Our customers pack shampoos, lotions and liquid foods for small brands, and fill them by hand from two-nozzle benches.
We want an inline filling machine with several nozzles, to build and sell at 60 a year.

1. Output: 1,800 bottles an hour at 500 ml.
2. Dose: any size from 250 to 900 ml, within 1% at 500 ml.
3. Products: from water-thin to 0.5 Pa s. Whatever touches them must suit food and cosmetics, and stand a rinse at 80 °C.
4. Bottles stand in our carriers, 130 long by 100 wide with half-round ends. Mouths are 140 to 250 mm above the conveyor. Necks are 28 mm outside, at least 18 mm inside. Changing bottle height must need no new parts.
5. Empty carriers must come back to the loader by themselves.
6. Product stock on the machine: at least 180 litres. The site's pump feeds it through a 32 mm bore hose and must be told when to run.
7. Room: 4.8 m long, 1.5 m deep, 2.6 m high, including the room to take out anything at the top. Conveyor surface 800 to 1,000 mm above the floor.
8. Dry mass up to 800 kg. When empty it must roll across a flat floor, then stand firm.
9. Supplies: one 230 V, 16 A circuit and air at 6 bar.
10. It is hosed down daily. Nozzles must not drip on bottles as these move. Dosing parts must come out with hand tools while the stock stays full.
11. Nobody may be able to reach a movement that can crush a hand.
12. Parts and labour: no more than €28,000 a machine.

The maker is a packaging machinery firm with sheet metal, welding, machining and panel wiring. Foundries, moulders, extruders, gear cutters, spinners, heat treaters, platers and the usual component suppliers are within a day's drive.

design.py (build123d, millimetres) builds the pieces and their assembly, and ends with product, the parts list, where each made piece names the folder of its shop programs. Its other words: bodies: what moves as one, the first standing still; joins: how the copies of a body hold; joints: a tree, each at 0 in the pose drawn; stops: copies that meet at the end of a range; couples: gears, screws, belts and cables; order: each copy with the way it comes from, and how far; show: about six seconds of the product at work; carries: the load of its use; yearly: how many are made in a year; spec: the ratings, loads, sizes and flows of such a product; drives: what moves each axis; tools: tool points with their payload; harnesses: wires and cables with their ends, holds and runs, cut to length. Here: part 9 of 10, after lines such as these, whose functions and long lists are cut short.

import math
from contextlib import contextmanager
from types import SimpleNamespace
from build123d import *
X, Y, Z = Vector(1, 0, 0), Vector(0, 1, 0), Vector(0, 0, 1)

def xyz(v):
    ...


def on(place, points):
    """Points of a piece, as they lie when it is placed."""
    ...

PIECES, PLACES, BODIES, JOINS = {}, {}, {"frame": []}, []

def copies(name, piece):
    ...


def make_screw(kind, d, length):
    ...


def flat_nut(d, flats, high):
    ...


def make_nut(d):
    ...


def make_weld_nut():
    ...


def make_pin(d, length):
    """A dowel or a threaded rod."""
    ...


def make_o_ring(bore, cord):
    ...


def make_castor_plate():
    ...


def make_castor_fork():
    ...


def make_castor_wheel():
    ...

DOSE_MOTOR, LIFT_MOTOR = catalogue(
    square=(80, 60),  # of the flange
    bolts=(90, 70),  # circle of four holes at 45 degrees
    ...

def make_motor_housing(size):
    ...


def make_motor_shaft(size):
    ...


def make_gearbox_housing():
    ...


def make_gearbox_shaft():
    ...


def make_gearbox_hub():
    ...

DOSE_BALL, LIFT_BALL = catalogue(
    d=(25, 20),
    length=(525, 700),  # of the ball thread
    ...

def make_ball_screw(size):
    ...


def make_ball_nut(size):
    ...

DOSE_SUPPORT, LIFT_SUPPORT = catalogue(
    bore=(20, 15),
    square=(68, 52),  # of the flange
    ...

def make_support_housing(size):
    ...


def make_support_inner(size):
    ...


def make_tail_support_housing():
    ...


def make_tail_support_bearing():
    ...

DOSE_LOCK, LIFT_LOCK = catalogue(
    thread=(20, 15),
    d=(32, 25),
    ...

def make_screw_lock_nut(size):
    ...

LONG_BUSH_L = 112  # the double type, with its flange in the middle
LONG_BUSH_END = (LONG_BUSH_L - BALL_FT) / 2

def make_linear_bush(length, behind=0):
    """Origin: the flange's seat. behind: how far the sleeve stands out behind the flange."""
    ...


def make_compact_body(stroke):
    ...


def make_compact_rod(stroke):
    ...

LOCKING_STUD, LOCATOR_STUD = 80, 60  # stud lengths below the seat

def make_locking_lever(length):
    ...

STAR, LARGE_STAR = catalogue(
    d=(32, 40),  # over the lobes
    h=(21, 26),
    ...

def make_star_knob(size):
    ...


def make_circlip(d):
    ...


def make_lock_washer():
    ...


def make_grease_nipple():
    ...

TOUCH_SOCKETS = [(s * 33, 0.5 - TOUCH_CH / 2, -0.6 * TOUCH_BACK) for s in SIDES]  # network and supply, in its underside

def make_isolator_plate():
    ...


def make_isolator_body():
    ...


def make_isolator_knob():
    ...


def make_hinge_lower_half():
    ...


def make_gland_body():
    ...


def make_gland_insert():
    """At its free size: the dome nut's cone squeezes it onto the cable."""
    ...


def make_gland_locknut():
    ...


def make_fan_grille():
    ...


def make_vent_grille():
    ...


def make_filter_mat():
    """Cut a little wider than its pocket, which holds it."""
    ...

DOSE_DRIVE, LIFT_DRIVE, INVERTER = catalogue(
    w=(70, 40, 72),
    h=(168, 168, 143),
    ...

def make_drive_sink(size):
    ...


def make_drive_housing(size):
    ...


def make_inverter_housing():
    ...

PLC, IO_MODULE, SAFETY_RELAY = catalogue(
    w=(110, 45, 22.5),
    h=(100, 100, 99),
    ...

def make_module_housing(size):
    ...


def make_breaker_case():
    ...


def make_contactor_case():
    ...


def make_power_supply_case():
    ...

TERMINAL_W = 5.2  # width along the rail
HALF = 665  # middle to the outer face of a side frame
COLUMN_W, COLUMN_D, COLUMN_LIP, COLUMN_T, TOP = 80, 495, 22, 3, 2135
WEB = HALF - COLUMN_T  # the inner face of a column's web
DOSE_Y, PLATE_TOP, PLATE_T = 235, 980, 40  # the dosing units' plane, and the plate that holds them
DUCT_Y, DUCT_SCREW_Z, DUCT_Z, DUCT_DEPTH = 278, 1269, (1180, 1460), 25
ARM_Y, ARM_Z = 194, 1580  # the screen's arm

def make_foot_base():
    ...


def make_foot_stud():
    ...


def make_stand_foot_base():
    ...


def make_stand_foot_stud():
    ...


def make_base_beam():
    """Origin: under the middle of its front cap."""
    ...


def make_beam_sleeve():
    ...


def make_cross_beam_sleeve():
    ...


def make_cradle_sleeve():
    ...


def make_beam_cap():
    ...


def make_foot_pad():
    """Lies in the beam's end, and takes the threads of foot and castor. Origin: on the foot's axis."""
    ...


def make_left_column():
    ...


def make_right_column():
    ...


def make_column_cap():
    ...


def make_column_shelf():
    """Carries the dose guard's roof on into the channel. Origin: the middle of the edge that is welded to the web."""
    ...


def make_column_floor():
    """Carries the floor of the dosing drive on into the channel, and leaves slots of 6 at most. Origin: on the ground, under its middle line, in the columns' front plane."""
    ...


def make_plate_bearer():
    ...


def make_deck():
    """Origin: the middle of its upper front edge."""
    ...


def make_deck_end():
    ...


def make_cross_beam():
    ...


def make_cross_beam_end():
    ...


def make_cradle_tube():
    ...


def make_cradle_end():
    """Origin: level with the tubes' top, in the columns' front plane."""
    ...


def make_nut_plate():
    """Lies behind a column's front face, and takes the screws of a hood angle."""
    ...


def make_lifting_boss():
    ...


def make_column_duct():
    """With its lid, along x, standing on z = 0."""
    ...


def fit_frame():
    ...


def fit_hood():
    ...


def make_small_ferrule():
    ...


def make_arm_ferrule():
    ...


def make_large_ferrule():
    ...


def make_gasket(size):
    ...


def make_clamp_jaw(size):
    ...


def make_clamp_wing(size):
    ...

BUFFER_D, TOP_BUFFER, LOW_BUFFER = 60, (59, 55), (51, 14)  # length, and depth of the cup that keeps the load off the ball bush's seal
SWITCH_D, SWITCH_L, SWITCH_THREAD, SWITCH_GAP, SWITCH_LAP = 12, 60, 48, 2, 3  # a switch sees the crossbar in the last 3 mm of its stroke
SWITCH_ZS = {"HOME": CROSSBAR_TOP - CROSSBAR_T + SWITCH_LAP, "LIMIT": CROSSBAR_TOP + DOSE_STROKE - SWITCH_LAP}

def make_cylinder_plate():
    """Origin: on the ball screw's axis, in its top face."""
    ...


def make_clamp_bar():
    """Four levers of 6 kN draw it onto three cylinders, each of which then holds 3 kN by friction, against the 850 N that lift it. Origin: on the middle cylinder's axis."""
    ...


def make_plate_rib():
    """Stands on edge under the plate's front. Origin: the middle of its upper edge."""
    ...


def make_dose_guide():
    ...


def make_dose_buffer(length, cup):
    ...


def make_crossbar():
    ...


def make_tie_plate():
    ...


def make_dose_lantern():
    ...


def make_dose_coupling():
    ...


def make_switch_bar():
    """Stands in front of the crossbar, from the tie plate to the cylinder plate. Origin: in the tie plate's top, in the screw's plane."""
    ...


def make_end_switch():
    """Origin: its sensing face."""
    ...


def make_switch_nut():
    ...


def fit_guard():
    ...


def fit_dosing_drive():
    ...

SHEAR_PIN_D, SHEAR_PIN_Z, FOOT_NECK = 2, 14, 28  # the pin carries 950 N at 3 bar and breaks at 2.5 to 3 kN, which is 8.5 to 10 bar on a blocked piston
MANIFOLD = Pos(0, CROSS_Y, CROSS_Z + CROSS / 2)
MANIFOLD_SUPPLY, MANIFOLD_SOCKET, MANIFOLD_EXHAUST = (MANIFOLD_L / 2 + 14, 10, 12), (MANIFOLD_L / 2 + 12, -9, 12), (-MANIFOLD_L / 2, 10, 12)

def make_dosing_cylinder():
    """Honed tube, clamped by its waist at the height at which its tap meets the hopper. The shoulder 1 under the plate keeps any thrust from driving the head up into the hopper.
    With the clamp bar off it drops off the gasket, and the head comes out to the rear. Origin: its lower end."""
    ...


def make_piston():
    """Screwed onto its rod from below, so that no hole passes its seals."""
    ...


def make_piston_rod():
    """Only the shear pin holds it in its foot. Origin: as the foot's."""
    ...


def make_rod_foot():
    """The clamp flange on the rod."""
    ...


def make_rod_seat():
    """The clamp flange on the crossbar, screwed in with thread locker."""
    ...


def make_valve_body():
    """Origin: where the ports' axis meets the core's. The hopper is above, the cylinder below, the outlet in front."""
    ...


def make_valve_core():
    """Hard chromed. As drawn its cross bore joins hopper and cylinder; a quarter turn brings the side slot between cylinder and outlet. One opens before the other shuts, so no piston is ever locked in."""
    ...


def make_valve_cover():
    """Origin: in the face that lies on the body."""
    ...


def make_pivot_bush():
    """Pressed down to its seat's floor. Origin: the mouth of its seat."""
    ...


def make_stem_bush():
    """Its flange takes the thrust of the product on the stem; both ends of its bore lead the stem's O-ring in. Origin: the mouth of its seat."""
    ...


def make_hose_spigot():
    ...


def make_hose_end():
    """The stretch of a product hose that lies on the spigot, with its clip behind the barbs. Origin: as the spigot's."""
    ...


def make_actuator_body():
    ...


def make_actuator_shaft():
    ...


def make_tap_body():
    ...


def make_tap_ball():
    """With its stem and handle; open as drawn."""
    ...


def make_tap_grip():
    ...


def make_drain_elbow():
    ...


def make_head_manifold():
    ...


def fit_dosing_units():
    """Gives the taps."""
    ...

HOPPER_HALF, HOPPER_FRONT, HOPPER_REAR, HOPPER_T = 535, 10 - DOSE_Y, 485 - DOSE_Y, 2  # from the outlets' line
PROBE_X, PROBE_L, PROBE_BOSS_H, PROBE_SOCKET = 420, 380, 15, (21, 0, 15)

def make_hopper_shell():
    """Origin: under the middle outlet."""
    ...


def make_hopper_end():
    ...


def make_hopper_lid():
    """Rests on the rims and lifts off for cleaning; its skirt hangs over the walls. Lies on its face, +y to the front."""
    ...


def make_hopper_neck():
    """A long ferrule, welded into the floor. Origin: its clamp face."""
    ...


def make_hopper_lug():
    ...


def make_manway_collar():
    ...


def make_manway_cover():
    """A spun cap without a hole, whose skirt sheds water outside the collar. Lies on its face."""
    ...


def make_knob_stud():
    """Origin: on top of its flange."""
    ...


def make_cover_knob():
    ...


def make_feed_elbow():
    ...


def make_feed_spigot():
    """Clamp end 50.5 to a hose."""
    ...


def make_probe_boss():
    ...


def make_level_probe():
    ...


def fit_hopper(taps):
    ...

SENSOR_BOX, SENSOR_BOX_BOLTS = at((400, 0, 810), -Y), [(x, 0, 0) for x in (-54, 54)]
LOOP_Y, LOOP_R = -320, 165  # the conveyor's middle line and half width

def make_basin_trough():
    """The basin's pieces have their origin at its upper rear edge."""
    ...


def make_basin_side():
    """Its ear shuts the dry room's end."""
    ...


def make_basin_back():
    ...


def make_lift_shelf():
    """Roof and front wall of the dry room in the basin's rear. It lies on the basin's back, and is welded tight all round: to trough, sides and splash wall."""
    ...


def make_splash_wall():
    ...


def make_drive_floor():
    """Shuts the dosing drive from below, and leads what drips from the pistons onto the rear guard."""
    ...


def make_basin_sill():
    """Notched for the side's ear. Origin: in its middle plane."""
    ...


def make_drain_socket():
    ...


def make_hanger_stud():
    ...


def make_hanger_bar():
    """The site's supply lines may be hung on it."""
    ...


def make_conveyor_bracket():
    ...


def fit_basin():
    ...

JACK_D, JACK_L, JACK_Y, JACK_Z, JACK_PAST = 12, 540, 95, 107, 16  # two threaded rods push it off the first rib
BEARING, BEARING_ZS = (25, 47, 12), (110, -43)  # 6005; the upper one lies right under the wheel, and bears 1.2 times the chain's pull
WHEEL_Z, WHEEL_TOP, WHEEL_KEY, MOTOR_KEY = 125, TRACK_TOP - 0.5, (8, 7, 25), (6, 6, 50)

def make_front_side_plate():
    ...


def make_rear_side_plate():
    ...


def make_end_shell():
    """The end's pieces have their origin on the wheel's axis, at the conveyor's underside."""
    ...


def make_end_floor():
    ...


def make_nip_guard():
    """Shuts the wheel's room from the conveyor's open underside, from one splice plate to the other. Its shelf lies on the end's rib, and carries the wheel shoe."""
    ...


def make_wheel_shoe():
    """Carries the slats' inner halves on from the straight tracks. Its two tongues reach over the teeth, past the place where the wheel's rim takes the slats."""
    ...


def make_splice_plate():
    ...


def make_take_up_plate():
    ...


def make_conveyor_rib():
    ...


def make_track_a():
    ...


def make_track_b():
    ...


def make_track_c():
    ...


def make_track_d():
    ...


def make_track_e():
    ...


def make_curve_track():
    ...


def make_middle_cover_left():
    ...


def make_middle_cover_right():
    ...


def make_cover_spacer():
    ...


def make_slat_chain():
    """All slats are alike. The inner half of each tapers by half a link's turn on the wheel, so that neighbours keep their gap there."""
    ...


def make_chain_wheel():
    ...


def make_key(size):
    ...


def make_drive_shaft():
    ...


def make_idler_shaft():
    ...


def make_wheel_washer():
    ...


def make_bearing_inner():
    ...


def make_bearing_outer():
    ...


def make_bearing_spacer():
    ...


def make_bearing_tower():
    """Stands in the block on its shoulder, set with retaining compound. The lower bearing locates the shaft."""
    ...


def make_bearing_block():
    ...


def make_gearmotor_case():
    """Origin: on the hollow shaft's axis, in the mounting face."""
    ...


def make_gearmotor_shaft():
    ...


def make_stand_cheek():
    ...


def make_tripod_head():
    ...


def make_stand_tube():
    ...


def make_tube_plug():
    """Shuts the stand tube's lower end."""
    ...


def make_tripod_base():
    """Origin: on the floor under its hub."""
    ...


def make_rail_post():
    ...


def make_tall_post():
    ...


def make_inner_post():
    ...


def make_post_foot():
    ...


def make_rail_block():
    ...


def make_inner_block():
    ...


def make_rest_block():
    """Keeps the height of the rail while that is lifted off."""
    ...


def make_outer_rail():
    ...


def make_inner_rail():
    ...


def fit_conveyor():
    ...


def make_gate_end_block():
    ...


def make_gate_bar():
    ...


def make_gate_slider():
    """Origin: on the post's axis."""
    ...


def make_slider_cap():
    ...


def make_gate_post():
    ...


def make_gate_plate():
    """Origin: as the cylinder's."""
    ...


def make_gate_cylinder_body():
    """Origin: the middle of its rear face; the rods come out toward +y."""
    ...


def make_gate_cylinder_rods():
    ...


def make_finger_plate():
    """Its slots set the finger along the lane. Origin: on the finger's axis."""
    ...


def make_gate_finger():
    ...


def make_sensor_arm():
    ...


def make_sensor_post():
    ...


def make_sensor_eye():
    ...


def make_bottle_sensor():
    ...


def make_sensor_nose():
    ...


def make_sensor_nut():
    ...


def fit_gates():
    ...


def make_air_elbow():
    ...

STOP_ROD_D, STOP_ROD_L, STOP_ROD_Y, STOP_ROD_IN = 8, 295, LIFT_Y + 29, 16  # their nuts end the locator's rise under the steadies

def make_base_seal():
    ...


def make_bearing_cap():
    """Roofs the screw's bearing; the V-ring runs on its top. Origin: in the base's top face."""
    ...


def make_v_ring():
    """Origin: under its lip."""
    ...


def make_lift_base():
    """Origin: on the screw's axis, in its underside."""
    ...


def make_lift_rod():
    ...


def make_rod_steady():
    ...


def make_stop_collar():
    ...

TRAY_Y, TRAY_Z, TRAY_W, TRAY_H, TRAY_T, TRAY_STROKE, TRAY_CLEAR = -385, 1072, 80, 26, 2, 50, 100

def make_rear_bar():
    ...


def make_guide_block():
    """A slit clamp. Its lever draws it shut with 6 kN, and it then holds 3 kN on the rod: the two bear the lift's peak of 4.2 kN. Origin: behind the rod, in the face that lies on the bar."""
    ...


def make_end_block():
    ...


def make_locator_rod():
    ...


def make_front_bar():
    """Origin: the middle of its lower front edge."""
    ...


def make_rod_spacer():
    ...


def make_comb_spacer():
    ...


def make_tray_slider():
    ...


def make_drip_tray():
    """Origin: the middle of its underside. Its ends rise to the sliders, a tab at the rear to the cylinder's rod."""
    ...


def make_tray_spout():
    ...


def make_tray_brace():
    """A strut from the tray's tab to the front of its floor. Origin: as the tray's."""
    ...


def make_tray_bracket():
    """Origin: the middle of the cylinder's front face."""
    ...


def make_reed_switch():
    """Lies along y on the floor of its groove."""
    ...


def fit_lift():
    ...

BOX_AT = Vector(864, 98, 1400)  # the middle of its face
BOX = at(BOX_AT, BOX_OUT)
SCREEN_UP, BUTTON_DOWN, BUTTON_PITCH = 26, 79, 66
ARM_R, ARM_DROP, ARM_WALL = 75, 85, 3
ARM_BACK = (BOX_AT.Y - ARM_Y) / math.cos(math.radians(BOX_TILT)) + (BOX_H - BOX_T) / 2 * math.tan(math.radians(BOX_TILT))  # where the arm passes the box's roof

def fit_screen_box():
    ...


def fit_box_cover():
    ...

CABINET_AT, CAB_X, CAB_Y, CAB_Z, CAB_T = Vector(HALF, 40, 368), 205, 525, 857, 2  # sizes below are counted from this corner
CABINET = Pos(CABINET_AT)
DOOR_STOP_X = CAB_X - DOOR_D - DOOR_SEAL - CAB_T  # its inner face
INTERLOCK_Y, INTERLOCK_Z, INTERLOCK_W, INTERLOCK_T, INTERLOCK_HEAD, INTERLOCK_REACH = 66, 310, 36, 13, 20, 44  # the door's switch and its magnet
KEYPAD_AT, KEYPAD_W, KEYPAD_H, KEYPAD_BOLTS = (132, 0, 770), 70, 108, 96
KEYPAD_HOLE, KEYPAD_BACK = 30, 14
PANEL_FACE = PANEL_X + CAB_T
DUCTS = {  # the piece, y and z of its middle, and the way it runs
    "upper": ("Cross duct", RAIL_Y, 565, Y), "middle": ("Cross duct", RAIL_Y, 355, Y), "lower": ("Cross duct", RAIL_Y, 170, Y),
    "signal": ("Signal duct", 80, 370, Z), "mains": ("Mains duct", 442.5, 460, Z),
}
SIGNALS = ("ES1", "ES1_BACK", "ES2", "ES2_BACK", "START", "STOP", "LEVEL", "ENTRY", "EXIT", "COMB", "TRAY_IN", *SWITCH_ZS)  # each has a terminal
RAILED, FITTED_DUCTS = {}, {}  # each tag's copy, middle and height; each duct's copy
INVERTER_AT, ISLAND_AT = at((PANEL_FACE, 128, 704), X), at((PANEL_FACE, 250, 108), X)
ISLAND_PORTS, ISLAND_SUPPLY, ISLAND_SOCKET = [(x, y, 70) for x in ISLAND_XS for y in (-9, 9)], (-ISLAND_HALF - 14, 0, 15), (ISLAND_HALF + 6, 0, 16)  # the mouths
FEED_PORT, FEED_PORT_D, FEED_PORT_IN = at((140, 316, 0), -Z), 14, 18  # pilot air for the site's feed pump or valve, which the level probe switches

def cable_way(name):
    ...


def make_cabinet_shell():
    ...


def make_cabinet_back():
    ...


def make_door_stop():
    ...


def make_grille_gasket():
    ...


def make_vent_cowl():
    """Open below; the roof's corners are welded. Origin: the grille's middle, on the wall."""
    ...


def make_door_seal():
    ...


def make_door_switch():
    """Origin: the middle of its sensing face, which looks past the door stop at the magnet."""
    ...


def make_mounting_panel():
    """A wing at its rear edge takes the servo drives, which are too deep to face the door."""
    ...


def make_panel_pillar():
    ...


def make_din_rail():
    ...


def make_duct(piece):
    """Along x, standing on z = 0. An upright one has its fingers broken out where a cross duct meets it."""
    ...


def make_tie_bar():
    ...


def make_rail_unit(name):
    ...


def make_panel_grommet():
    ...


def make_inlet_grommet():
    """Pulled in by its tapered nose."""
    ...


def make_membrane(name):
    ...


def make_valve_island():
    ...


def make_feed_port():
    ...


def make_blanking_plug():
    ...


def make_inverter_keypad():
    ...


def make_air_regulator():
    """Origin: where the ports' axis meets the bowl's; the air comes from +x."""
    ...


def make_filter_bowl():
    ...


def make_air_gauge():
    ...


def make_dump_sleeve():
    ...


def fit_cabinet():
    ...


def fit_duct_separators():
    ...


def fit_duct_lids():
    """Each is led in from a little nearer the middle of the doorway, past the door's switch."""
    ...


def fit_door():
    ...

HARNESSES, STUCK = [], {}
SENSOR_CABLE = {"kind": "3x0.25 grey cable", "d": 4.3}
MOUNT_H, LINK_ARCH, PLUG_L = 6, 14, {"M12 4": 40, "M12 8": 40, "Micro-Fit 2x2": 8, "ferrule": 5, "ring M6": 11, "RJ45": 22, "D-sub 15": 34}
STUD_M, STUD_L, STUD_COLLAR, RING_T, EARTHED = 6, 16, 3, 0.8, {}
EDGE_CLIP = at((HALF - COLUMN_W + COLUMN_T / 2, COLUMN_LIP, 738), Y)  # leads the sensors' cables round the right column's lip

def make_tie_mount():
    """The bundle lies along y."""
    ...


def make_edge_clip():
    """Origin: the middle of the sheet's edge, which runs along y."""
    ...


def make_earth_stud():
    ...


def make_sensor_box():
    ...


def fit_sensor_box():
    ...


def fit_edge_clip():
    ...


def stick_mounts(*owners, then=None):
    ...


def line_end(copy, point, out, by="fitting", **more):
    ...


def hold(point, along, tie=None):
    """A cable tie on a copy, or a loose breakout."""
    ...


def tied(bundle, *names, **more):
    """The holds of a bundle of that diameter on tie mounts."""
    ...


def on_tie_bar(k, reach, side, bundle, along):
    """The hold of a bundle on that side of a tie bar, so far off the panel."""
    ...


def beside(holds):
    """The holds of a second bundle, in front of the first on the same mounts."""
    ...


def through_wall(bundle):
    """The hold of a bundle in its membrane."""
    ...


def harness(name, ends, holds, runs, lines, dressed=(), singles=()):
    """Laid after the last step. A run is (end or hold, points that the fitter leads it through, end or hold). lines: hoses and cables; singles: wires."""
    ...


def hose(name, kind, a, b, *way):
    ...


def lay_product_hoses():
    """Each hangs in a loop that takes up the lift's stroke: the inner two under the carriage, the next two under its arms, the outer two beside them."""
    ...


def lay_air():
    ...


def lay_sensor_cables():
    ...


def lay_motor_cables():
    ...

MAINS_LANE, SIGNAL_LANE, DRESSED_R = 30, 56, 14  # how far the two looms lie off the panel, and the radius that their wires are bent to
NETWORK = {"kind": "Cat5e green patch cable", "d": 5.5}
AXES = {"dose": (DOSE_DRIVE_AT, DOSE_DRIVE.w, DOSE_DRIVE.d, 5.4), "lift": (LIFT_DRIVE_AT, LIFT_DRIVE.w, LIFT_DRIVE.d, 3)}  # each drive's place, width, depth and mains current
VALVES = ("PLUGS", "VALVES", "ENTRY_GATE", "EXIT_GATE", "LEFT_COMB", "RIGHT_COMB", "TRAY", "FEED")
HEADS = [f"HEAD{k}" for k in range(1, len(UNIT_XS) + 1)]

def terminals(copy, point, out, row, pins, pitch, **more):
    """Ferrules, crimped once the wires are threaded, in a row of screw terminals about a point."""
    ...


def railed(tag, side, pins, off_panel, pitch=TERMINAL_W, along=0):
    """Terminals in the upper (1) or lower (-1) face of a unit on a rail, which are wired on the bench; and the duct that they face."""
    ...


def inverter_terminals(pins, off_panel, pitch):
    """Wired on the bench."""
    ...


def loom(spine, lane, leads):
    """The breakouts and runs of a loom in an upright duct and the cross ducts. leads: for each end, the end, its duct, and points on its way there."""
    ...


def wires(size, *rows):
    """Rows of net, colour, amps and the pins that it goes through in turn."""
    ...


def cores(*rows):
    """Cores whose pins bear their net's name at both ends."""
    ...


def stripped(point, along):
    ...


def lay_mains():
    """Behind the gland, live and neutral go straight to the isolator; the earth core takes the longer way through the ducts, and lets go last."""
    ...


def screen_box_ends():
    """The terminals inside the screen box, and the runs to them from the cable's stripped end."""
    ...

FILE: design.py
def lay_controls():
    here, entry, coil = lambda *p: CABINET_AT + p, 28, 60  # how far the wire entries of terminals and coils lie off the panel
    signal_y, buttons, sensors = DUCTS["signal"][1], SIGNALS[:6], SIGNALS[7:11]
    leads = {
        "supply": railed("supply", -1, "+ -", SIGNAL_LANE, 6), "earth": railed("earth", -1, "minus box", entry, 7.5, -15),
        "safety in": railed("safety", 1, "A1 13 23 S11 S21 S34", coil, 3.5), "safety out": railed("safety", -1, "A2 14 24 S12 S22", coil, 3.5),
        "contactor": railed("contactor", -1, "A1 A2 21 22", coil, 8),
        "plus": railed("plus", 1, "1 2 3 4 5 6", entry), "plus field": railed("plus", -1, "1 2", entry),
        "minus": railed("minus", 1, "1 2 3 4 5 6", entry), "minus field": railed("minus", -1, "1 2 3 4 5 6 7", entry),
        "fuse out": railed("fuse", 1, "1", entry), "fuse in": railed("fuse", -1, "1", entry), "fused": railed("fused", 1, "1 2 3", entry), "fused field": railed("fused", -1, "1 2 3", entry),
        **{f"{net}{use}": railed("signals", side, "1", entry, along=(k - (len(SIGNALS) - 1) / 2) * TERMINAL_W) for k, net in enumerate(SIGNALS) for use, side in (("", 1), (" field", -1))},
        "plc supply": railed("plc", 1, "L+ M", 45, 5.08, -40.6), "plc in": railed("plc", 1, "I0 I1 I2 I3 I4 I5", 45, 5.08, -10.2), "plc more": railed("plc", 1, "I6 I7 I8 I9 I10", 45, 5.08, 17.8),
        "plc out": railed("plc", -1, "Q0 Q1", 45, 5.08, 5.08), "plc heads": railed("plc", -1, " ".join(HEADS), 45, 5.08, 25.4),
        "outputs supply": railed("outputs", 1, "L+ M", 45, 5.08, -12.7), "outputs": railed("outputs", -1, " ".join(VALVES), 45, 5.08),
        "conveyor": (inverter_terminals("RUN READY COM STO", 80, 5), "upper"),
        "island": (line_end("Valve island-1", *on(CABINET * ISLAND_AT, [ISLAND_SOCKET]), Y, "D-sub 15", row=xyz(Z), fitted_in_place=True), "lower", here(PANEL_FACE + ISLAND_SOCKET[2], 405, ISLAND_AT.position.Z)),
        "column cables": (stripped(here(60, signal_y - 6, 625), Z), "signal", here(60, signal_y - 6, 605), here(60, 40, 595), here(60, 40, 530)),
        "door": (terminals("Door switch-1", here(DOOR_STOP_X - INTERLOCK_T, 36, INTERLOCK_Z), -X, Z, "11 12 21 22", 5), "signal", here(PANEL_FACE + SIGNAL_LANE, 36, INTERLOCK_Z)),
        "trunk": (stripped(here(13, 32, 170), Z), "signal", here(13, 32, 145), here(45, 32, 145), here(45, 32, 210)),
    }
    for name, (place, wide, deep, _) in AXES.items():
        point, = on(CABINET * place, [(0.2 * wide, -17, deep - 6)])
        leads[name] = (terminals(f"{name.title()} drive housing-1", point, -Y, Z, "+ - STO", 5), "upper", point - Y * 62, point - (0, 62, 62), here(PANEL_FACE + SIGNAL_LANE, point.Y - CABINET_AT.Y - 62, 605))
    (holds, dressed), (box_ends, box_runs) = loom("signal", SIGNAL_LANE, leads), screen_box_ends()
    field = {"probe": line_end("Level probe-1", *on(PLACES["Level probe"][0], [PROBE_SOCKET]), X, "M12 4", fitted_in_place=True), "sensor box": line_end("Sensor box-1", SENSOR_BOX.position, Y, "lead"),
             "heads": line_end("Head manifold-1", *on(MANIFOLD, [MANIFOLD_SOCKET]), X, "M12 8", fitted_in_place=True),
             **{f"{net} switch": line_end(f"End switch-{k}", *on(PLACES["End switch"][k - 1], [(0, 0, SWITCH_L)]), -Y, "M12 4", fitted_in_place=True, keyed="numbered sleeves") for k, net in enumerate(SWITCH_ZS, 1)}}
    colours = ("white", "grey", "black", "pink", "green", "yellow")
    feed = lambda amps: (("+24VF", "brown", amps), ("0V", "blue", amps))
    signal = lambda net, *pins: (net, "dark blue", 0.05, *pins)
    harness("Control wiring", {**{key: lead[0] for key, lead in leads.items()}, **box_ends, **field},
            {**holds, **tied(4.3, "hopper", "hopper middle", "hopper low"), **tied(12, "column", "column low"), **tied(10.5, "sensors"), **tied(10.5, "back wall", after=STUCK["back wall"]),
             **tied(4, "limit"), **tied(8, "switches", "splash middle", "splash right"), **beside(tied(6, "beam", "beam end")), **tied(6, "column web", "column top"),
             "lip": hold(EDGE_CLIP.position + Y * (MOUNT_H + 10.5 / 2), (3, 1, -4), "Edge clip-1"), "upper wall": through_wall("controls"), "lower wall": through_wall("sensors")},
            [("box", *through_arm(7), "column"), ("probe", (HOPPER_HALF + 2, DOSE_Y + 28, 2155), "hopper"), ("hopper", "hopper middle"), ("hopper middle", "hopper low"), ("hopper low", (620, DUCT_Y + 15, 1600), "column"),
             ("heads", "beam"), ("beam", "beam end"), ("beam end", (615, 80, 1420), "column web"), ("column web", "column top"), ("column top", (650, 256, 1528), "column"),
             ("column", "column low"), ("column low", *down_column(7), "upper wall"), ("upper wall", inside_wall(7), "column cables"),
             ("HOME switch", (68, 42, 505), (85, 20, 640), (95, 14, 725), "switches"), ("LIMIT switch", (63, 33, 857), "limit"), ("limit", (86, 11, 772), "switches"),
             ("switches", "splash middle"), ("splash middle", "splash right"), ("splash right", "sensors"),
             ("sensor box", (440, 42, 805), "sensors"), ("sensors", (550, 20, 778), "lip"), ("lip", (618, 62, 680), "lower wall"), ("lower wall", here(32, 32, 262), "back wall"), ("back wall", "trunk")],
            [("box", "column cables", {"kind": "10x0.5 grey cable", "d": 9, "cores": cores(("+24V", "red", 0.3), *feed(0.3), ("PE", "green-yellow", 0), *[(net, "black", 0.05) for net in buttons])}),
             ("probe", "column cables", {**SENSOR_CABLE, "cores": [["+24VF", "1", "probe+", "brown", 0.05], ["0V", "3", "probe-", "blue", 0.05], ["LEVEL", "4", "LEVEL", "black", 0.05]]}),
             ("sensor box", "trunk", {"kind": "6x0.34 grey cable", "d": 6.3, "cores": cores(*feed(0.3), *[(net, colour, 0.1) for net, colour in zip(sensors, colours)])}),
             ("heads", "column cables", {"kind": "7x0.25 grey cable", "d": 6, "cores": [["0V", "7", "heads-", "blue", 0.3], *[[net, str(pin), net, colour, 0.05] for pin, (net, colour) in enumerate(zip(HEADS, colours), 1)]]}),
             *[(f"{net} switch", "trunk", {"kind": "2x0.25 grey cable", "d": 4, "cores": [["+24VF", "1", f"{net}+", "brown", 0.01], [net, "4", net, "blue", 0.01]]}) for net in SWITCH_ZS]],
            dressed + box_runs,
            wires(0.75, ("+24V", "dark blue", 4, "supply.+", "plus.1"), ("0V", "white", 4, "supply.-", "minus.1"), ("0V>PE", "green-yellow", 0, "minus field.1", "earth.minus"),
                  ("+24V", "dark blue", 2, "plus.2", "dose.+", "lift.+"), ("0V", "white", 2, "minus.2", "dose.-", "lift.-"))
            + wires(0.5, *[("+24V", "dark blue", 0.5, a, b) for a, b in (("plus.3", "safety in.A1"), ("plus.4", "safety in.13"), ("plus.5", "safety in.23"), ("plus.6", "plc supply.L+"), ("plus field.1", "fuse in.1"),
                                                                         ("plus field.2", "column cables.+24V"), ("box.+24V", "screen.+"))],
                    *[("0V", "white", 0.5, a, b) for a, b in (("minus.3", "safety out.A2"), ("minus.4", "contactor.A2"), ("minus.5", "plc supply.M"), ("minus.6", "conveyor.COM"), ("minus field.2", "outputs supply.M"),
                                                              ("minus field.3", "column cables.0V"), ("box.0V", "screen.-"))],
                    signal("+24VF", "fuse out.1", "fused.1"), signal("+24VF", "fused field.1", "column cables.+24VF"), signal("+24VF", "box.+24VF", "start.3", "stop.1"),
                    ("PE", "green-yellow", 0, "earth.box", "column cables.PE"), ("PE", "green-yellow", 0, "box.PE", "box earth.1"),
                    *[signal(net, f"box.{net}", pin) for net, pin in zip(buttons, ("emergency 1.1", "emergency 1.2", "emergency 2.1", "emergency 2.2", "start.4", "stop.2"))],
                    *[signal(net, f"column cables.{net}", f"{net} field.1") for net in buttons],
                    *[signal(net, f"{net}.1", pin) for net, pin in zip(SIGNALS, ("safety in.S11", "door.11", "safety in.S21", "door.21", *[f"plc {'in' if k < 6 else 'more'}.I{k}" for k in range(9)]))],
                    signal("DOOR1", "door.12", "safety out.S12"), signal("DOOR2", "door.22", "safety out.S22"),
                    signal("DRIVES_ON", "safety out.14", "contactor.A1"), ("+24VS", "dark blue", 0.4, "safety out.24", "outputs supply.L+", "plc more.I9"),
                    signal("+24VS", "safety out.24", "conveyor.STO", "dose.STO", "lift.STO"),
                    signal("RESET", "plc out.Q0", "contactor.21"), signal("RESET_BACK", "contactor.22", "safety in.S34"),
                    signal("CONVEYOR_RUN", "plc out.Q1", "conveyor.RUN"), signal("CONVEYOR_READY", "conveyor.READY", "plc more.I10"))
            + wires(0.34, *[signal(net, f"outputs.{net}", f"island.{k}") for k, net in enumerate(VALVES, 1)], ("0V", "white", 0.3, "minus field.4", "island.15"),
                    ("+24VF", "brown", 0.3, "fused field.2", "trunk.+24VF"), ("0V", "blue", 0.3, "minus field.5", "trunk.0V"), *[signal(net, f"trunk.{net}", f"{net} field.1") for net in sensors])
            + wires(0.25, ("+24VF", "brown", 0.05, "fused field.3", "column cables.probe+"), ("0V", "blue", 0.05, "minus field.6", "column cables.probe-"), ("LEVEL", "black", 0.05, "column cables.LEVEL", "LEVEL field.1"),
                    ("0V", "blue", 0.3, "minus field.7", "column cables.heads-"), *[signal(net, f"plc heads.{net}", f"column cables.{net}") for net in HEADS],
                    *[row for k, net in enumerate(SWITCH_ZS, 2) for row in (("+24VF", "brown", 0.01, f"fused.{k}", f"trunk.{net}+"), signal(net, f"trunk.{net}", f"{net} field.1"))]))


def through_arm(aside):
    """From the screen box into the column, beside the arm's middle."""
    knee = ARM_R * (1 - math.sqrt(0.5))
    return [(x, ARM_Y + aside, z) for x, z in ((BOX_AT.X, ARM_Z - ARM_DROP), (BOX_AT.X - knee, ARM_Z - knee), (BOX_AT.X - ARM_R, ARM_Z), (HALF, ARM_Z))] + [(WEB - 26 + aside / 2, ARM_Y + 10 + aside, ARM_Z - 4), (WEB - 42 + aside, ARM_Y + 50, ARM_Z - 25)]


def down_column(aside):
    """From the column's duct to the screen's cable way."""
    return [cable_way("screen") + p for p in ((-28, 140, 10 + aside), (-55 + aside, 45, aside), (-42 + aside, 14 + aside, 0))]


def inside_wall(aside):
    return cable_way("screen") + (45, 10 + aside, -25)


def lay_network():
    here = lambda *p: CABINET_AT + p
    socket = lambda copy, point, out, row=Z: line_end(copy, point, out, "RJ45", row=xyz(row), keyed="numbered sleeves")
    plc = [socket("Plc housing-1", RAILED["plc"][1] + (PLC.d + 2.5, y, 0), X) for y in (-20, 20)]
    servo = lambda name, up: socket(f"{name.title()} drive housing-1", *on(CABINET * AXES[name][0], [(0.2 * AXES[name][1], up, AXES[name][2] - 2)]), -Y)
    harness("Screen network", {"a": socket("Touch housing-1", *on(BOX * Pos(0, SCREEN_UP), TOUCH_SOCKETS[:1]), -BOX.y_axis.direction, X), "b": {**plc[0], "fitted_in_place": True}},
            {**beside(tied(6, "column", "column low")), "wall": through_wall("network"), "bar": on_tie_bar(2, 78, -Y, 6, X - 3 * Z), **tied(6, "signal lid", "middle lid")},
            [("a", *on(BOX, [(-35, -102, -58), (-30, -60, -95), (-8, 60, ARM_BACK + 8)]), *through_arm(-7), "column"), ("column", "column low"), ("column low", *down_column(-7), "wall"),
             ("wall", here(52, 40, 715), "bar"), ("bar", "signal lid"), ("signal lid", here(104, 85, 420), here(104, 125, 362), "middle lid"), ("middle lid", here(128, 305, 330), here(142, 312, 285), "b")], [("a", "b", NETWORK)])
    harness("Dose network", {"a": plc[1], "b": servo("dose", 29)}, {**tied(6, "upper lid"), "bar": on_tie_bar(1, 90, -Y, 6, 3 * Z - X)},
            [("a", here(148, 335, 310), here(120, 245, 455), "upper lid"), ("upper lid", "bar"), ("bar", here(87, 205, 715), "b")], [("a", "b", NETWORK)])
    hose("Lift network", NETWORK, servo("dose", 7), servo("lift", 29), here(116, 225, 722))
    hose("Keypad cable", NETWORK, socket("Inverter keypad-1", here(*KEYPAD_AT) + Y * KEYPAD_BACK, Y), socket("Inverter housing-1", *on(CABINET * INVERTER_AT, [(0, -10, INVERTER.d - 2)]), X), here(160, 75, 755), here(186, 115, 715))

def lay_bonds():
    """Earth straps across the door's hinge, and from the frame to the conveyor."""
    for name, first, last, way in (("Door bond", "door frame", "door", [CABINET_AT + (165, 445, 525), CABINET_AT + (150, 395, 440)]), ("Conveyor bond", "column front", "conveyor", [(HALF - COLUMN_W / 4, (LOOP_Y + LOOP_R) / 2, 748)])):
        harness(name, {"a": EARTHED[first], "b": EARTHED[last]}, {}, [("a", *way, "b")], [], singles=wires(6, ("PE", "green-yellow flex", 0, "a.1", "b.1")))


# ======================================================================== the machine, in its order of assembly
fit_frame()
stick_mounts("Cross beam-1", "Right column-1")
fit_edge_clip()
fit_dosing_drive()
fit_hopper(fit_dosing_units())
fit_basin()
fit_sensor_box()
fit_cabinet()
fit_conveyor()
fit_gates()
fit_lift()
fit_hood()
fit_screen_box()
stick_mounts("Cylinder plate-1", "Dose lantern-1", "Lift shelf-1", "Rear side plate-1", "Hopper end-2", "Tray bracket-1", "Rod steady-2")
lay_product_hoses()
lay_sensor_cables()
lay_motor_cables()
lay_mains()
fit_duct_separators()
lay_controls()
fit_duct_lids()
lay_network()
lay_air()
fit_box_cover()
fit_door()
lay_bonds()
fit_guard()

if __name__ == "__main__":
    assembly = Compound(children=[
        *copies("Deck", make_deck()),  # Deck
        *copies("Deck end", make_deck_end()),  # Deck end
        *copies("Base beam", make_base_beam()),  # Base beam
        *copies("Beam sleeve", make_beam_sleeve()),  # Beam sleeve
        *copies("Foot pad", make_foot_pad()),  # Foot pad
        *copies("Beam cap", make_beam_cap()),  # Beam cap
        *copies("Left column", make_left_column()),  # Left column
        *copies("Weld nut", make_weld_nut()),  # Weld nut
        *copies("Plate bearer", make_plate_bearer()),  # Plate bearer
        *copies("Column shelf", make_column_shelf()),  # Column shelf
        *copies("Column floor", make_column_floor()),  # Column floor
        *copies("Nut plate", make_nut_plate()),  # Nut plate
        *copies("Column cap", make_column_cap()),  # Column cap
        *copies("Lifting boss", make_lifting_boss()),  # Lifting boss
        *copies("Castor plate", make_castor_plate()),  # Castor plate
        *copies("Castor fork", make_castor_fork()),  # Castor fork
        *copies("Castor wheel", make_castor_wheel()),  # Castor wheel
        *copies("Button screw M6x16", make_screw("Button screw", 6, 16)),  # Button screw M6x16
        *copies("Foot stud", make_foot_stud()),  # Foot stud
        *copies("Foot base", make_foot_base()),  # Foot base
        *copies("Nut M16", make_nut(16)),  # Nut M16
        *copies("Cap screw M10x160", make_screw("Cap screw", 10, 160)),  # Cap screw M10x160
        *copies("Cross beam", make_cross_beam()),  # Cross beam
        *copies("Cross beam sleeve", make_cross_beam_sleeve()),  # Cross beam sleeve
        *copies("Cross beam end", make_cross_beam_end()),  # Cross beam end
        *copies("Cradle tube", make_cradle_tube()),  # Cradle tube
        *copies("Cradle sleeve", make_cradle_sleeve()),  # Cradle sleeve
        *copies("Cradle end", make_cradle_end()),  # Cradle end
        *copies("Cylinder plate", make_cylinder_plate()),  # Cylinder plate
        *copies("Right column", make_right_column()),  # Right column
        *copies("Arm ferrule", make_arm_ferrule()),  # Arm ferrule
        *copies("Earth stud", make_earth_stud()),  # Earth stud
        *copies("Nut M6", make_nut(6)),  # Nut M6
        *copies("Column duct", make_column_duct()),  # Column duct
        *copies("Button screw M6x12", make_screw("Button screw", 6, 12)),  # Button screw M6x12
        *copies("Button screw M8x12", make_screw("Button screw", 8, 12)),  # Button screw M8x12
        *copies("Button screw M10x16", make_screw("Button screw", 10, 16)),  # Button screw M10x16
        *copies("Cap screw M10x55", make_screw("Cap screw", 10, 55)),  # Cap screw M10x55
        *copies("Plate rib", make_plate_rib()),  # Plate rib
        *copies("Button screw M8x50", make_screw("Button screw", 8, 50)),  # Button screw M8x50
        *copies("Tie mount", make_tie_mount()),  # Tie mount
        *copies("Edge clip", make_edge_clip()),  # Edge clip
        *copies("Dose support housing", make_support_housing(DOSE_SUPPORT)),  # Dose support housing
        *copies("Dose support inner", make_support_inner(DOSE_SUPPORT)),  # Dose support inner
        *copies("Cap screw M6x35", make_screw("Cap screw", 6, 35)),  # Cap screw M6x35
        *copies("Crossbar", make_crossbar()),  # Crossbar
        *copies("Ball bush", make_linear_bush(LONG_BUSH_L, LONG_BUSH_END)),  # Ball bush
        *copies("Cap screw M5x16", make_screw("Cap screw", 5, 16)),  # Cap screw M5x16
        *copies("Dose ball screw", make_ball_screw(DOSE_BALL)),  # Dose ball screw
        *copies("Dose ball nut", make_ball_nut(DOSE_BALL)),  # Dose ball nut
        *copies("Cap screw M6x30", make_screw("Cap screw", 6, 30)),  # Cap screw M6x30
        *copies("Grease nipple", make_grease_nipple()),  # Grease nipple
        *copies("Dose guide", make_dose_guide()),  # Dose guide
        *copies("Top buffer", make_dose_buffer(*TOP_BUFFER)),  # Top buffer
        *copies("Dose buffer", make_dose_buffer(*LOW_BUFFER)),  # Dose buffer
        *copies("Cap screw M10x45", make_screw("Cap screw", 10, 45)),  # Cap screw M10x45
        *copies("Tie plate", make_tie_plate()),  # Tie plate
        *copies("Tail support housing", make_tail_support_housing()),  # Tail support housing
        *copies("Tail support bearing", make_tail_support_bearing()),  # Tail support bearing
        *copies("Cap screw M6x25", make_screw("Cap screw", 6, 25)),  # Cap screw M6x25
        *copies("Tail circlip", make_circlip(DOSE_BALL.tail_d)),  # Tail circlip
        *copies("Cap screw M10x35", make_screw("Cap screw", 10, 35)),  # Cap screw M10x35
        *copies("Switch bar", make_switch_bar()),  # Switch bar
        *copies("End switch", make_end_switch()),  # End switch
        *copies("Switch nut", make_switch_nut()),  # Switch nut
        *copies("Dose lock nut", make_screw_lock_nut(DOSE_LOCK)),  # Dose lock nut
        *copies("Dose coupling", make_dose_coupling()),  # Dose coupling
        *copies("Dose lantern", make_dose_lantern()),  # Dose lantern
        *copies("Cap screw M8x55", make_screw("Cap screw", 8, 55)),  # Cap screw M8x55
        *copies("Gearbox housing", make_gearbox_housing()),  # Gearbox housing
        *copies("Gearbox shaft", make_gearbox_shaft()),  # Gearbox shaft
        *copies("Gearbox hub", make_gearbox_hub()),  # Gearbox hub
        *copies("Cap screw M6x20", make_screw("Cap screw", 6, 20)),  # Cap screw M6x20
        *copies("Dose motor housing", make_motor_housing(DOSE_MOTOR)),  # Dose motor housing
        *copies("Dose motor shaft", make_motor_shaft(DOSE_MOTOR)),  # Dose motor shaft
        *copies("Cap screw M6x16", make_screw("Cap screw", 6, 16)),  # Cap screw M6x16
        *copies("Rod foot", make_rod_foot()),  # Rod foot
        *copies("Rod seat", make_rod_seat()),  # Rod seat
        *copies("Shear pin", make_pin(SHEAR_PIN_D + 0.04, FOOT_NECK)),  # Shear pin
        *copies("Piston rod", make_piston_rod()),  # Piston rod
        *copies("Piston", make_piston()),  # Piston
        *copies("O-ring 54x3.5", make_o_ring(54, 3.5)),  # O-ring 54x3.5
        *copies("Small clamp jaw", make_clamp_jaw("Small")),  # Small clamp jaw
        *copies("Small clamp wing", make_clamp_wing("Small")),  # Small clamp wing
        *copies("Dosing cylinder", make_dosing_cylinder()),  # Dosing cylinder
        *copies("Large ferrule", make_large_ferrule()),  # Large ferrule
        *copies("Clamp bar", make_clamp_bar()),  # Clamp bar
        *copies("Locking lever", make_locking_lever(LOCKING_STUD)),  # Locking lever
        *copies("Large gasket", make_gasket("Large")),  # Large gasket
        *copies("Valve body", make_valve_body()),  # Valve body
        *copies("Small ferrule", make_small_ferrule()),  # Small ferrule
        *copies("Hose spigot", make_hose_spigot()),  # Hose spigot
        *copies("Hose end", make_hose_end()),  # Hose end
        *copies("Pivot bush", make_pivot_bush()),  # Pivot bush
        *copies("Valve core", make_valve_core()),  # Valve core
        *copies("O-ring 16x2.5", make_o_ring(16, 2.5)),  # O-ring 16x2.5
        *copies("Valve cover", make_valve_cover()),  # Valve cover
        *copies("O-ring 45x3", make_o_ring(45, 3)),  # O-ring 45x3
        *copies("Stem bush", make_stem_bush()),  # Stem bush
        *copies("Actuator body", make_actuator_body()),  # Actuator body
        *copies("Actuator shaft", make_actuator_shaft()),  # Actuator shaft
        *copies("Air elbow", make_air_elbow()),  # Air elbow
        *copies("Large clamp jaw", make_clamp_jaw("Large")),  # Large clamp jaw
        *copies("Large clamp wing", make_clamp_wing("Large")),  # Large clamp wing
        *copies("Small gasket", make_gasket("Small")),  # Small gasket
        *copies("Tap body", make_tap_body()),  # Tap body
        *copies("Tap ball", make_tap_ball()),  # Tap ball
        *copies("Tap grip", make_tap_grip()),  # Tap grip
        *copies("Hopper shell", make_hopper_shell()),  # Hopper shell
        *copies("Hopper end", make_hopper_end()),  # Hopper end
        *copies("Hopper lug", make_hopper_lug()),  # Hopper lug
        *copies("Hopper neck", make_hopper_neck()),  # Hopper neck
        *copies("Hopper lid", make_hopper_lid()),  # Hopper lid
        *copies("Manway collar", make_manway_collar()),  # Manway collar
        *copies("Probe boss", make_probe_boss()),  # Probe boss
        *copies("Feed elbow", make_feed_elbow()),  # Feed elbow
        *copies("Nut M8", make_nut(8)),  # Nut M8
        *copies("Drain elbow", make_drain_elbow()),  # Drain elbow
        *copies("Feed spigot", make_feed_spigot()),  # Feed spigot
        *copies("Level probe", make_level_probe()),  # Level probe
        *copies("Manway cover", make_manway_cover()),  # Manway cover
        *copies("Knob stud", make_knob_stud()),  # Knob stud
        *copies("Cover knob", make_cover_knob()),  # Cover knob
        *copies("Head manifold", make_head_manifold()),  # Head manifold
        *copies("Cap screw M5x100", make_screw("Cap screw", 5, 100)),  # Cap screw M5x100
        *copies("Nut M5", make_nut(5)),  # Nut M5
        *copies("Basin trough", make_basin_trough()),  # Basin trough
        *copies("Basin back", make_basin_back()),  # Basin back
        *copies("Basin side", make_basin_side()),  # Basin side
        *copies("Lift shelf", make_lift_shelf()),  # Lift shelf
        *copies("Splash wall", make_splash_wall()),  # Splash wall
        *copies("Drive floor", make_drive_floor()),  # Drive floor
        *copies("Basin sill", make_basin_sill()),  # Basin sill
        *copies("Drain socket", make_drain_socket()),  # Drain socket
        *copies("Hanger stud", make_hanger_stud()),  # Hanger stud
        *copies("Hanger bar", make_hanger_bar()),  # Hanger bar
        *copies("Cap screw M8x12", make_screw("Cap screw", 8, 12)),  # Cap screw M8x12
        *copies("Sensor box", make_sensor_box()),  # Sensor box
        *copies("Cap screw M4x25", make_screw("Cap screw", 4, 25)),  # Cap screw M4x25
        *copies("Nut M4", make_nut(4)),  # Nut M4
        *copies("Cabinet shell", make_cabinet_shell()),  # Cabinet shell
        *copies("Door stop", make_door_stop()),  # Door stop
        *copies("Cabinet back", make_cabinet_back()),  # Cabinet back
        *copies("Panel pillar", make_panel_pillar()),  # Panel pillar
        *copies("Hinge lower half", make_hinge_lower_half()),  # Hinge lower half
        *copies("Door seal", make_door_seal()),  # Door seal
        *copies("Cap screw M8x16", make_screw("Cap screw", 8, 16)),  # Cap screw M8x16
        *copies("Handling membrane", make_membrane("handling")),  # Handling membrane
        *copies("Filling membrane", make_membrane("filling")),  # Filling membrane
        *copies("Motors membrane", make_membrane("motors")),  # Motors membrane
        *copies("Screen membrane", make_membrane("screen")),  # Screen membrane
        *copies("Sensors membrane", make_membrane("sensors")),  # Sensors membrane
        *copies("Inverter keypad", make_inverter_keypad()),  # Inverter keypad
        *copies("Button screw M4x10", make_screw("Button screw", 4, 10)),  # Button screw M4x10
        *copies("Air regulator", make_air_regulator()),  # Air regulator
        *copies("Filter bowl", make_filter_bowl()),  # Filter bowl
        *copies("Air gauge", make_air_gauge()),  # Air gauge
        *copies("Dump sleeve", make_dump_sleeve()),  # Dump sleeve
        *copies("Button screw M5x12", make_screw("Button screw", 5, 12)),  # Button screw M5x12
        *copies("Inlet grommet", make_inlet_grommet()),  # Inlet grommet
        *copies("Feed port", make_feed_port()),  # Feed port
        *copies("Feed port nut", flat_nut(FEED_PORT_D, 17, 4)),  # Feed port nut
        *copies("Isolator body", make_isolator_body()),  # Isolator body
        *copies("Isolator plate", make_isolator_plate()),  # Isolator plate
        *copies("Isolator knob", make_isolator_knob()),  # Isolator knob
        *copies("Button screw M4x12", make_screw("Button screw", 4, 12)),  # Button screw M4x12
        *copies("Gland body", make_gland_body()),  # Gland body
        *copies("Gland insert", make_gland_insert()),  # Gland insert
        *copies("Gland locknut", make_gland_locknut()),  # Gland locknut
        *copies("Mounting panel", make_mounting_panel()),  # Mounting panel
        *copies("Panel grommet", make_panel_grommet()),  # Panel grommet
        *copies("Din rail", make_din_rail()),  # Din rail
        *copies("Button screw M4x6", make_screw("Button screw", 4, 6)),  # Button screw M4x6
        *copies("End stop", make_rail_unit("End stop")),  # End stop
        *copies("Safety relay housing", make_module_housing(SAFETY_RELAY)),  # Safety relay housing
        *copies("Power supply case", make_power_supply_case()),  # Power supply case
        *copies("Breaker case", make_breaker_case()),  # Breaker case
        *copies("Contactor case", make_contactor_case()),  # Contactor case
        *copies("Earth block", make_rail_unit("Earth block")),  # Earth block
        *copies("Supply block", make_rail_unit("Supply block")),  # Supply block
        *copies("Fuse terminal", make_rail_unit("Fuse terminal")),  # Fuse terminal
        *copies("Sensor block", make_rail_unit("Sensor block")),  # Sensor block
        *copies("Signal block", make_rail_unit("Signal block")),  # Signal block
        *copies("Plc housing", make_module_housing(PLC)),  # Plc housing
        *copies("Io module housing", make_module_housing(IO_MODULE)),  # Io module housing
        *copies("Cross duct", make_duct("Cross duct")),  # Cross duct
        *copies("Signal duct", make_duct("Signal duct")),  # Signal duct
        *copies("Mains duct", make_duct("Mains duct")),  # Mains duct
        *copies("Dose drive sink", make_drive_sink(DOSE_DRIVE)),  # Dose drive sink
        *copies("Dose drive housing", make_drive_housing(DOSE_DRIVE)),  # Dose drive housing
        *copies("Lift drive sink", make_drive_sink(LIFT_DRIVE)),  # Lift drive sink
        *copies("Lift drive housing", make_drive_housing(LIFT_DRIVE)),  # Lift drive housing
        *copies("Cap screw M4x8", make_screw("Cap screw", 4, 8)),  # Cap screw M4x8
        *copies("Inverter sink", make_drive_sink(INVERTER)),  # Inverter sink
        *copies("Inverter housing", make_inverter_housing()),  # Inverter housing
        *copies("Valve island", make_valve_island()),  # Valve island
        *copies("Blanking plug", make_blanking_plug()),  # Blanking plug
        *copies("Tie bar", make_tie_bar()),  # Tie bar
        *copies("Cap screw M6x8", make_screw("Cap screw", 6, 8)),  # Cap screw M6x8
        *copies("Door switch", make_door_switch()),  # Door switch
        *copies("Button screw M4x16", make_screw("Button screw", 4, 16)),  # Button screw M4x16
        *copies("Grille gasket", make_grille_gasket()),  # Grille gasket
        *copies("Fan grille", make_fan_grille()),  # Fan grille
        *copies("Filter mat", make_filter_mat()),  # Filter mat
        *copies("Vent cowl", make_vent_cowl()),  # Vent cowl
        *copies("Vent grille", make_vent_grille()),  # Vent grille
        *copies("Rear side plate", make_rear_side_plate()),  # Rear side plate
        *copies("Conveyor rib", make_conveyor_rib()),  # Conveyor rib
        *copies("Button screw M8x20", make_screw("Button screw", 8, 20)),  # Button screw M8x20
        *copies("Front side plate", make_front_side_plate()),  # Front side plate
        *copies("Take-up plate", make_take_up_plate()),  # Take-up plate
        *copies("Splice plate", make_splice_plate()),  # Splice plate
        *copies("Conveyor bracket", make_conveyor_bracket()),  # Conveyor bracket
        *copies("Button screw M8x16", make_screw("Button screw", 8, 16)),  # Button screw M8x16
        *copies("Post foot", make_post_foot()),  # Post foot
        *copies("Gate end block", make_gate_end_block()),  # Gate end block
        *copies("Gate bar", make_gate_bar()),  # Gate bar
        *copies("Gate slider", make_gate_slider()),  # Gate slider
        *copies("Set screw M6x8", make_screw("Set screw", 6, 8)),  # Set screw M6x8
        *copies("Track A", make_track_a()),  # Track A
        *copies("Track B", make_track_b()),  # Track B
        *copies("Track C", make_track_c()),  # Track C
        *copies("Track D", make_track_d()),  # Track D
        *copies("Track E", make_track_e()),  # Track E
        *copies("Jack rod", make_pin(JACK_D, JACK_L)),  # Jack rod
        *copies("Nut M12", make_nut(12)),  # Nut M12
        *copies("End shell", make_end_shell()),  # End shell
        *copies("End floor", make_end_floor()),  # End floor
        *copies("Curve track", make_curve_track()),  # Curve track
        *copies("Bearing block", make_bearing_block()),  # Bearing block
        *copies("Bearing tower", make_bearing_tower()),  # Bearing tower
        *copies("Bearing outer", make_bearing_outer()),  # Bearing outer
        *copies("Bearing inner", make_bearing_inner()),  # Bearing inner
        *copies("Bore circlip", make_circlip(BEARING[1])),  # Bore circlip
        *copies("Idler shaft", make_idler_shaft()),  # Idler shaft
        *copies("Circlip ring", make_circlip(BEARING[0])),  # Circlip ring
        *copies("Bearing spacer", make_bearing_spacer()),  # Bearing spacer
        *copies("Wheel key", make_key(WHEEL_KEY)),  # Wheel key
        *copies("Cap screw M8x20", make_screw("Cap screw", 8, 20)),  # Cap screw M8x20
        *copies("Chain wheel", make_chain_wheel()),  # Chain wheel
        *copies("Wheel washer", make_wheel_washer()),  # Wheel washer
        *copies("Lock washer", make_lock_washer()),  # Lock washer
        *copies("Drive shaft", make_drive_shaft()),  # Drive shaft
        *copies("Gearmotor key", make_key(MOTOR_KEY)),  # Gearmotor key
        *copies("Gearmotor case", make_gearmotor_case()),  # Gearmotor case
        *copies("Gearmotor shaft", make_gearmotor_shaft()),  # Gearmotor shaft
        *copies("Cap screw M6x120", make_screw("Cap screw", 6, 120)),  # Cap screw M6x120
        *copies("Stand cheek", make_stand_cheek()),  # Stand cheek
        *copies("Cap screw M6x55", make_screw("Cap screw", 6, 55)),  # Cap screw M6x55
        *copies("Slat chain", make_slat_chain()),  # Slat chain
        *copies("Nip guard", make_nip_guard()),  # Nip guard
        *copies("Wheel shoe", make_wheel_shoe()),  # Wheel shoe
        *copies("Button screw M6x8", make_screw("Button screw", 6, 8)),  # Button screw M6x8
        *copies("Middle cover left", make_middle_cover_left()),  # Middle cover left
        *copies("Middle cover right", make_middle_cover_right()),  # Middle cover right
        *copies("Cover spacer", make_cover_spacer()),  # Cover spacer
        *copies("Inner post", make_inner_post()),  # Inner post
        *copies("Button screw M6x50", make_screw("Button screw", 6, 50)),  # Button screw M6x50
        *copies("Rail post", make_rail_post()),  # Rail post
        *copies("Tall post", make_tall_post()),  # Tall post
        *copies("Set screw M6x6", make_screw("Set screw", 6, 6)),  # Set screw M6x6
        *copies("Rest block", make_rest_block()),  # Rest block
        *copies("Inner rail", make_inner_rail()),  # Inner rail
        *copies("Inner block", make_inner_block()),  # Inner block
        *copies("Outer rail", make_outer_rail()),  # Outer rail
        *copies("Rail block", make_rail_block()),  # Rail block
        *copies("Tripod base", make_tripod_base()),  # Tripod base
        *copies("Stand tube", make_stand_tube()),  # Stand tube
        *copies("Tripod head", make_tripod_head()),  # Tripod head
        *copies("Cap screw M8x60", make_screw("Cap screw", 8, 60)),  # Cap screw M8x60
        *copies("Tube plug", make_tube_plug()),  # Tube plug
        *copies("Stand foot stud", make_stand_foot_stud()),  # Stand foot stud
        *copies("Stand foot base", make_stand_foot_base()),  # Stand foot base
        *copies("Cap screw M6x50", make_screw("Cap screw", 6, 50)),  # Cap screw M6x50
        *copies("Gate post", make_gate_post()),  # Gate post
        *copies("Gate plate", make_gate_plate()),  # Gate plate
        *copies("Gate cylinder body", make_gate_cylinder_body()),  # Gate cylinder body
        *copies("Gate cylinder rods", make_gate_cylinder_rods()),  # Gate cylinder rods
        *copies("Finger plate", make_finger_plate()),  # Finger plate
        *copies("Set screw M8x20", make_screw("Set screw", 8, 20)),  # Set screw M8x20
        *copies("Gate finger", make_gate_finger()),  # Gate finger
        *copies("Slider cap", make_slider_cap()),  # Slider cap
        *copies("Sensor arm", make_sensor_arm()),  # Sensor arm
        *copies("Sensor post", make_sensor_post()),  # Sensor post
        *copies("Sensor eye", make_sensor_eye()),  # Sensor eye
        *copies("Bottle sensor", make_bottle_sensor()),  # Bottle sensor
        *copies("Sensor nose", make_sensor_nose()),  # Sensor nose
        *copies("Sensor nut", make_sensor_nut()),  # Sensor nut
        *copies("Lift base", make_lift_base()),  # Lift base
        *copies("Base seal", make_base_seal()),  # Base seal
        *copies("Lift support housing", make_support_housing(LIFT_SUPPORT)),  # Lift support housing
        *copies("Lift support inner", make_support_inner(LIFT_SUPPORT)),  # Lift support inner
        *copies("Cap screw M5x25", make_screw("Cap screw", 5, 25)),  # Cap screw M5x25
        *copies("Bearing cap", make_bearing_cap()),  # Bearing cap
        *copies("V-ring", make_v_ring()),  # V-ring
        *copies("Lift rod", make_lift_rod()),  # Lift rod
        *copies("Button screw M10x25", make_screw("Button screw", 10, 25)),  # Button screw M10x25
        *copies("Rod steady", make_rod_steady()),  # Rod steady
        *copies("Stop collar", make_stop_collar()),  # Stop collar
        *copies("Rear bar", make_rear_bar()),  # Rear bar
        *copies("Stop rod", make_pin(STOP_ROD_D, STOP_ROD_L)),  # Stop rod
        *copies("Guide block", make_guide_block()),  # Guide block
        *copies("Locator lever", make_locking_lever(LOCATOR_STUD)),  # Locator lever
        *copies("End block", make_end_block()),  # End block
        *copies("Locator rod", make_locator_rod()),  # Locator rod
        *copies("Large star knob", make_star_knob(LARGE_STAR)),  # Large star knob
        *copies("Tray bracket", make_tray_bracket()),  # Tray bracket
        *copies("Tray cylinder body", make_compact_body(TRAY_STROKE)),  # Tray cylinder body
        *copies("Tray cylinder rod", make_compact_rod(TRAY_STROKE)),  # Tray cylinder rod
        *copies("Reed switch", make_reed_switch()),  # Reed switch
        *copies("Rod spacer", make_rod_spacer()),  # Rod spacer
        *copies("Comb spacer", make_comb_spacer()),  # Comb spacer
        *copies("Drip tray", make_drip_tray()),  # Drip tray
        *copies("Tray brace", make_tray_brace()),  # Tray brace
        *copies("Tray spout", make_tray_spout()),  # Tray spout
        *copies("Tray slider", make_tray_slider()),  # Tray slider
        *copies("Button screw M5x16", make_screw("Button screw", 5, 16)),  # Button screw M5x16
        *copies("Button screw M6x20", make_screw("Button screw", 6, 20)),  # Button screw M6x20
        *copies("Front bar", make_front_bar()),  # Front bar
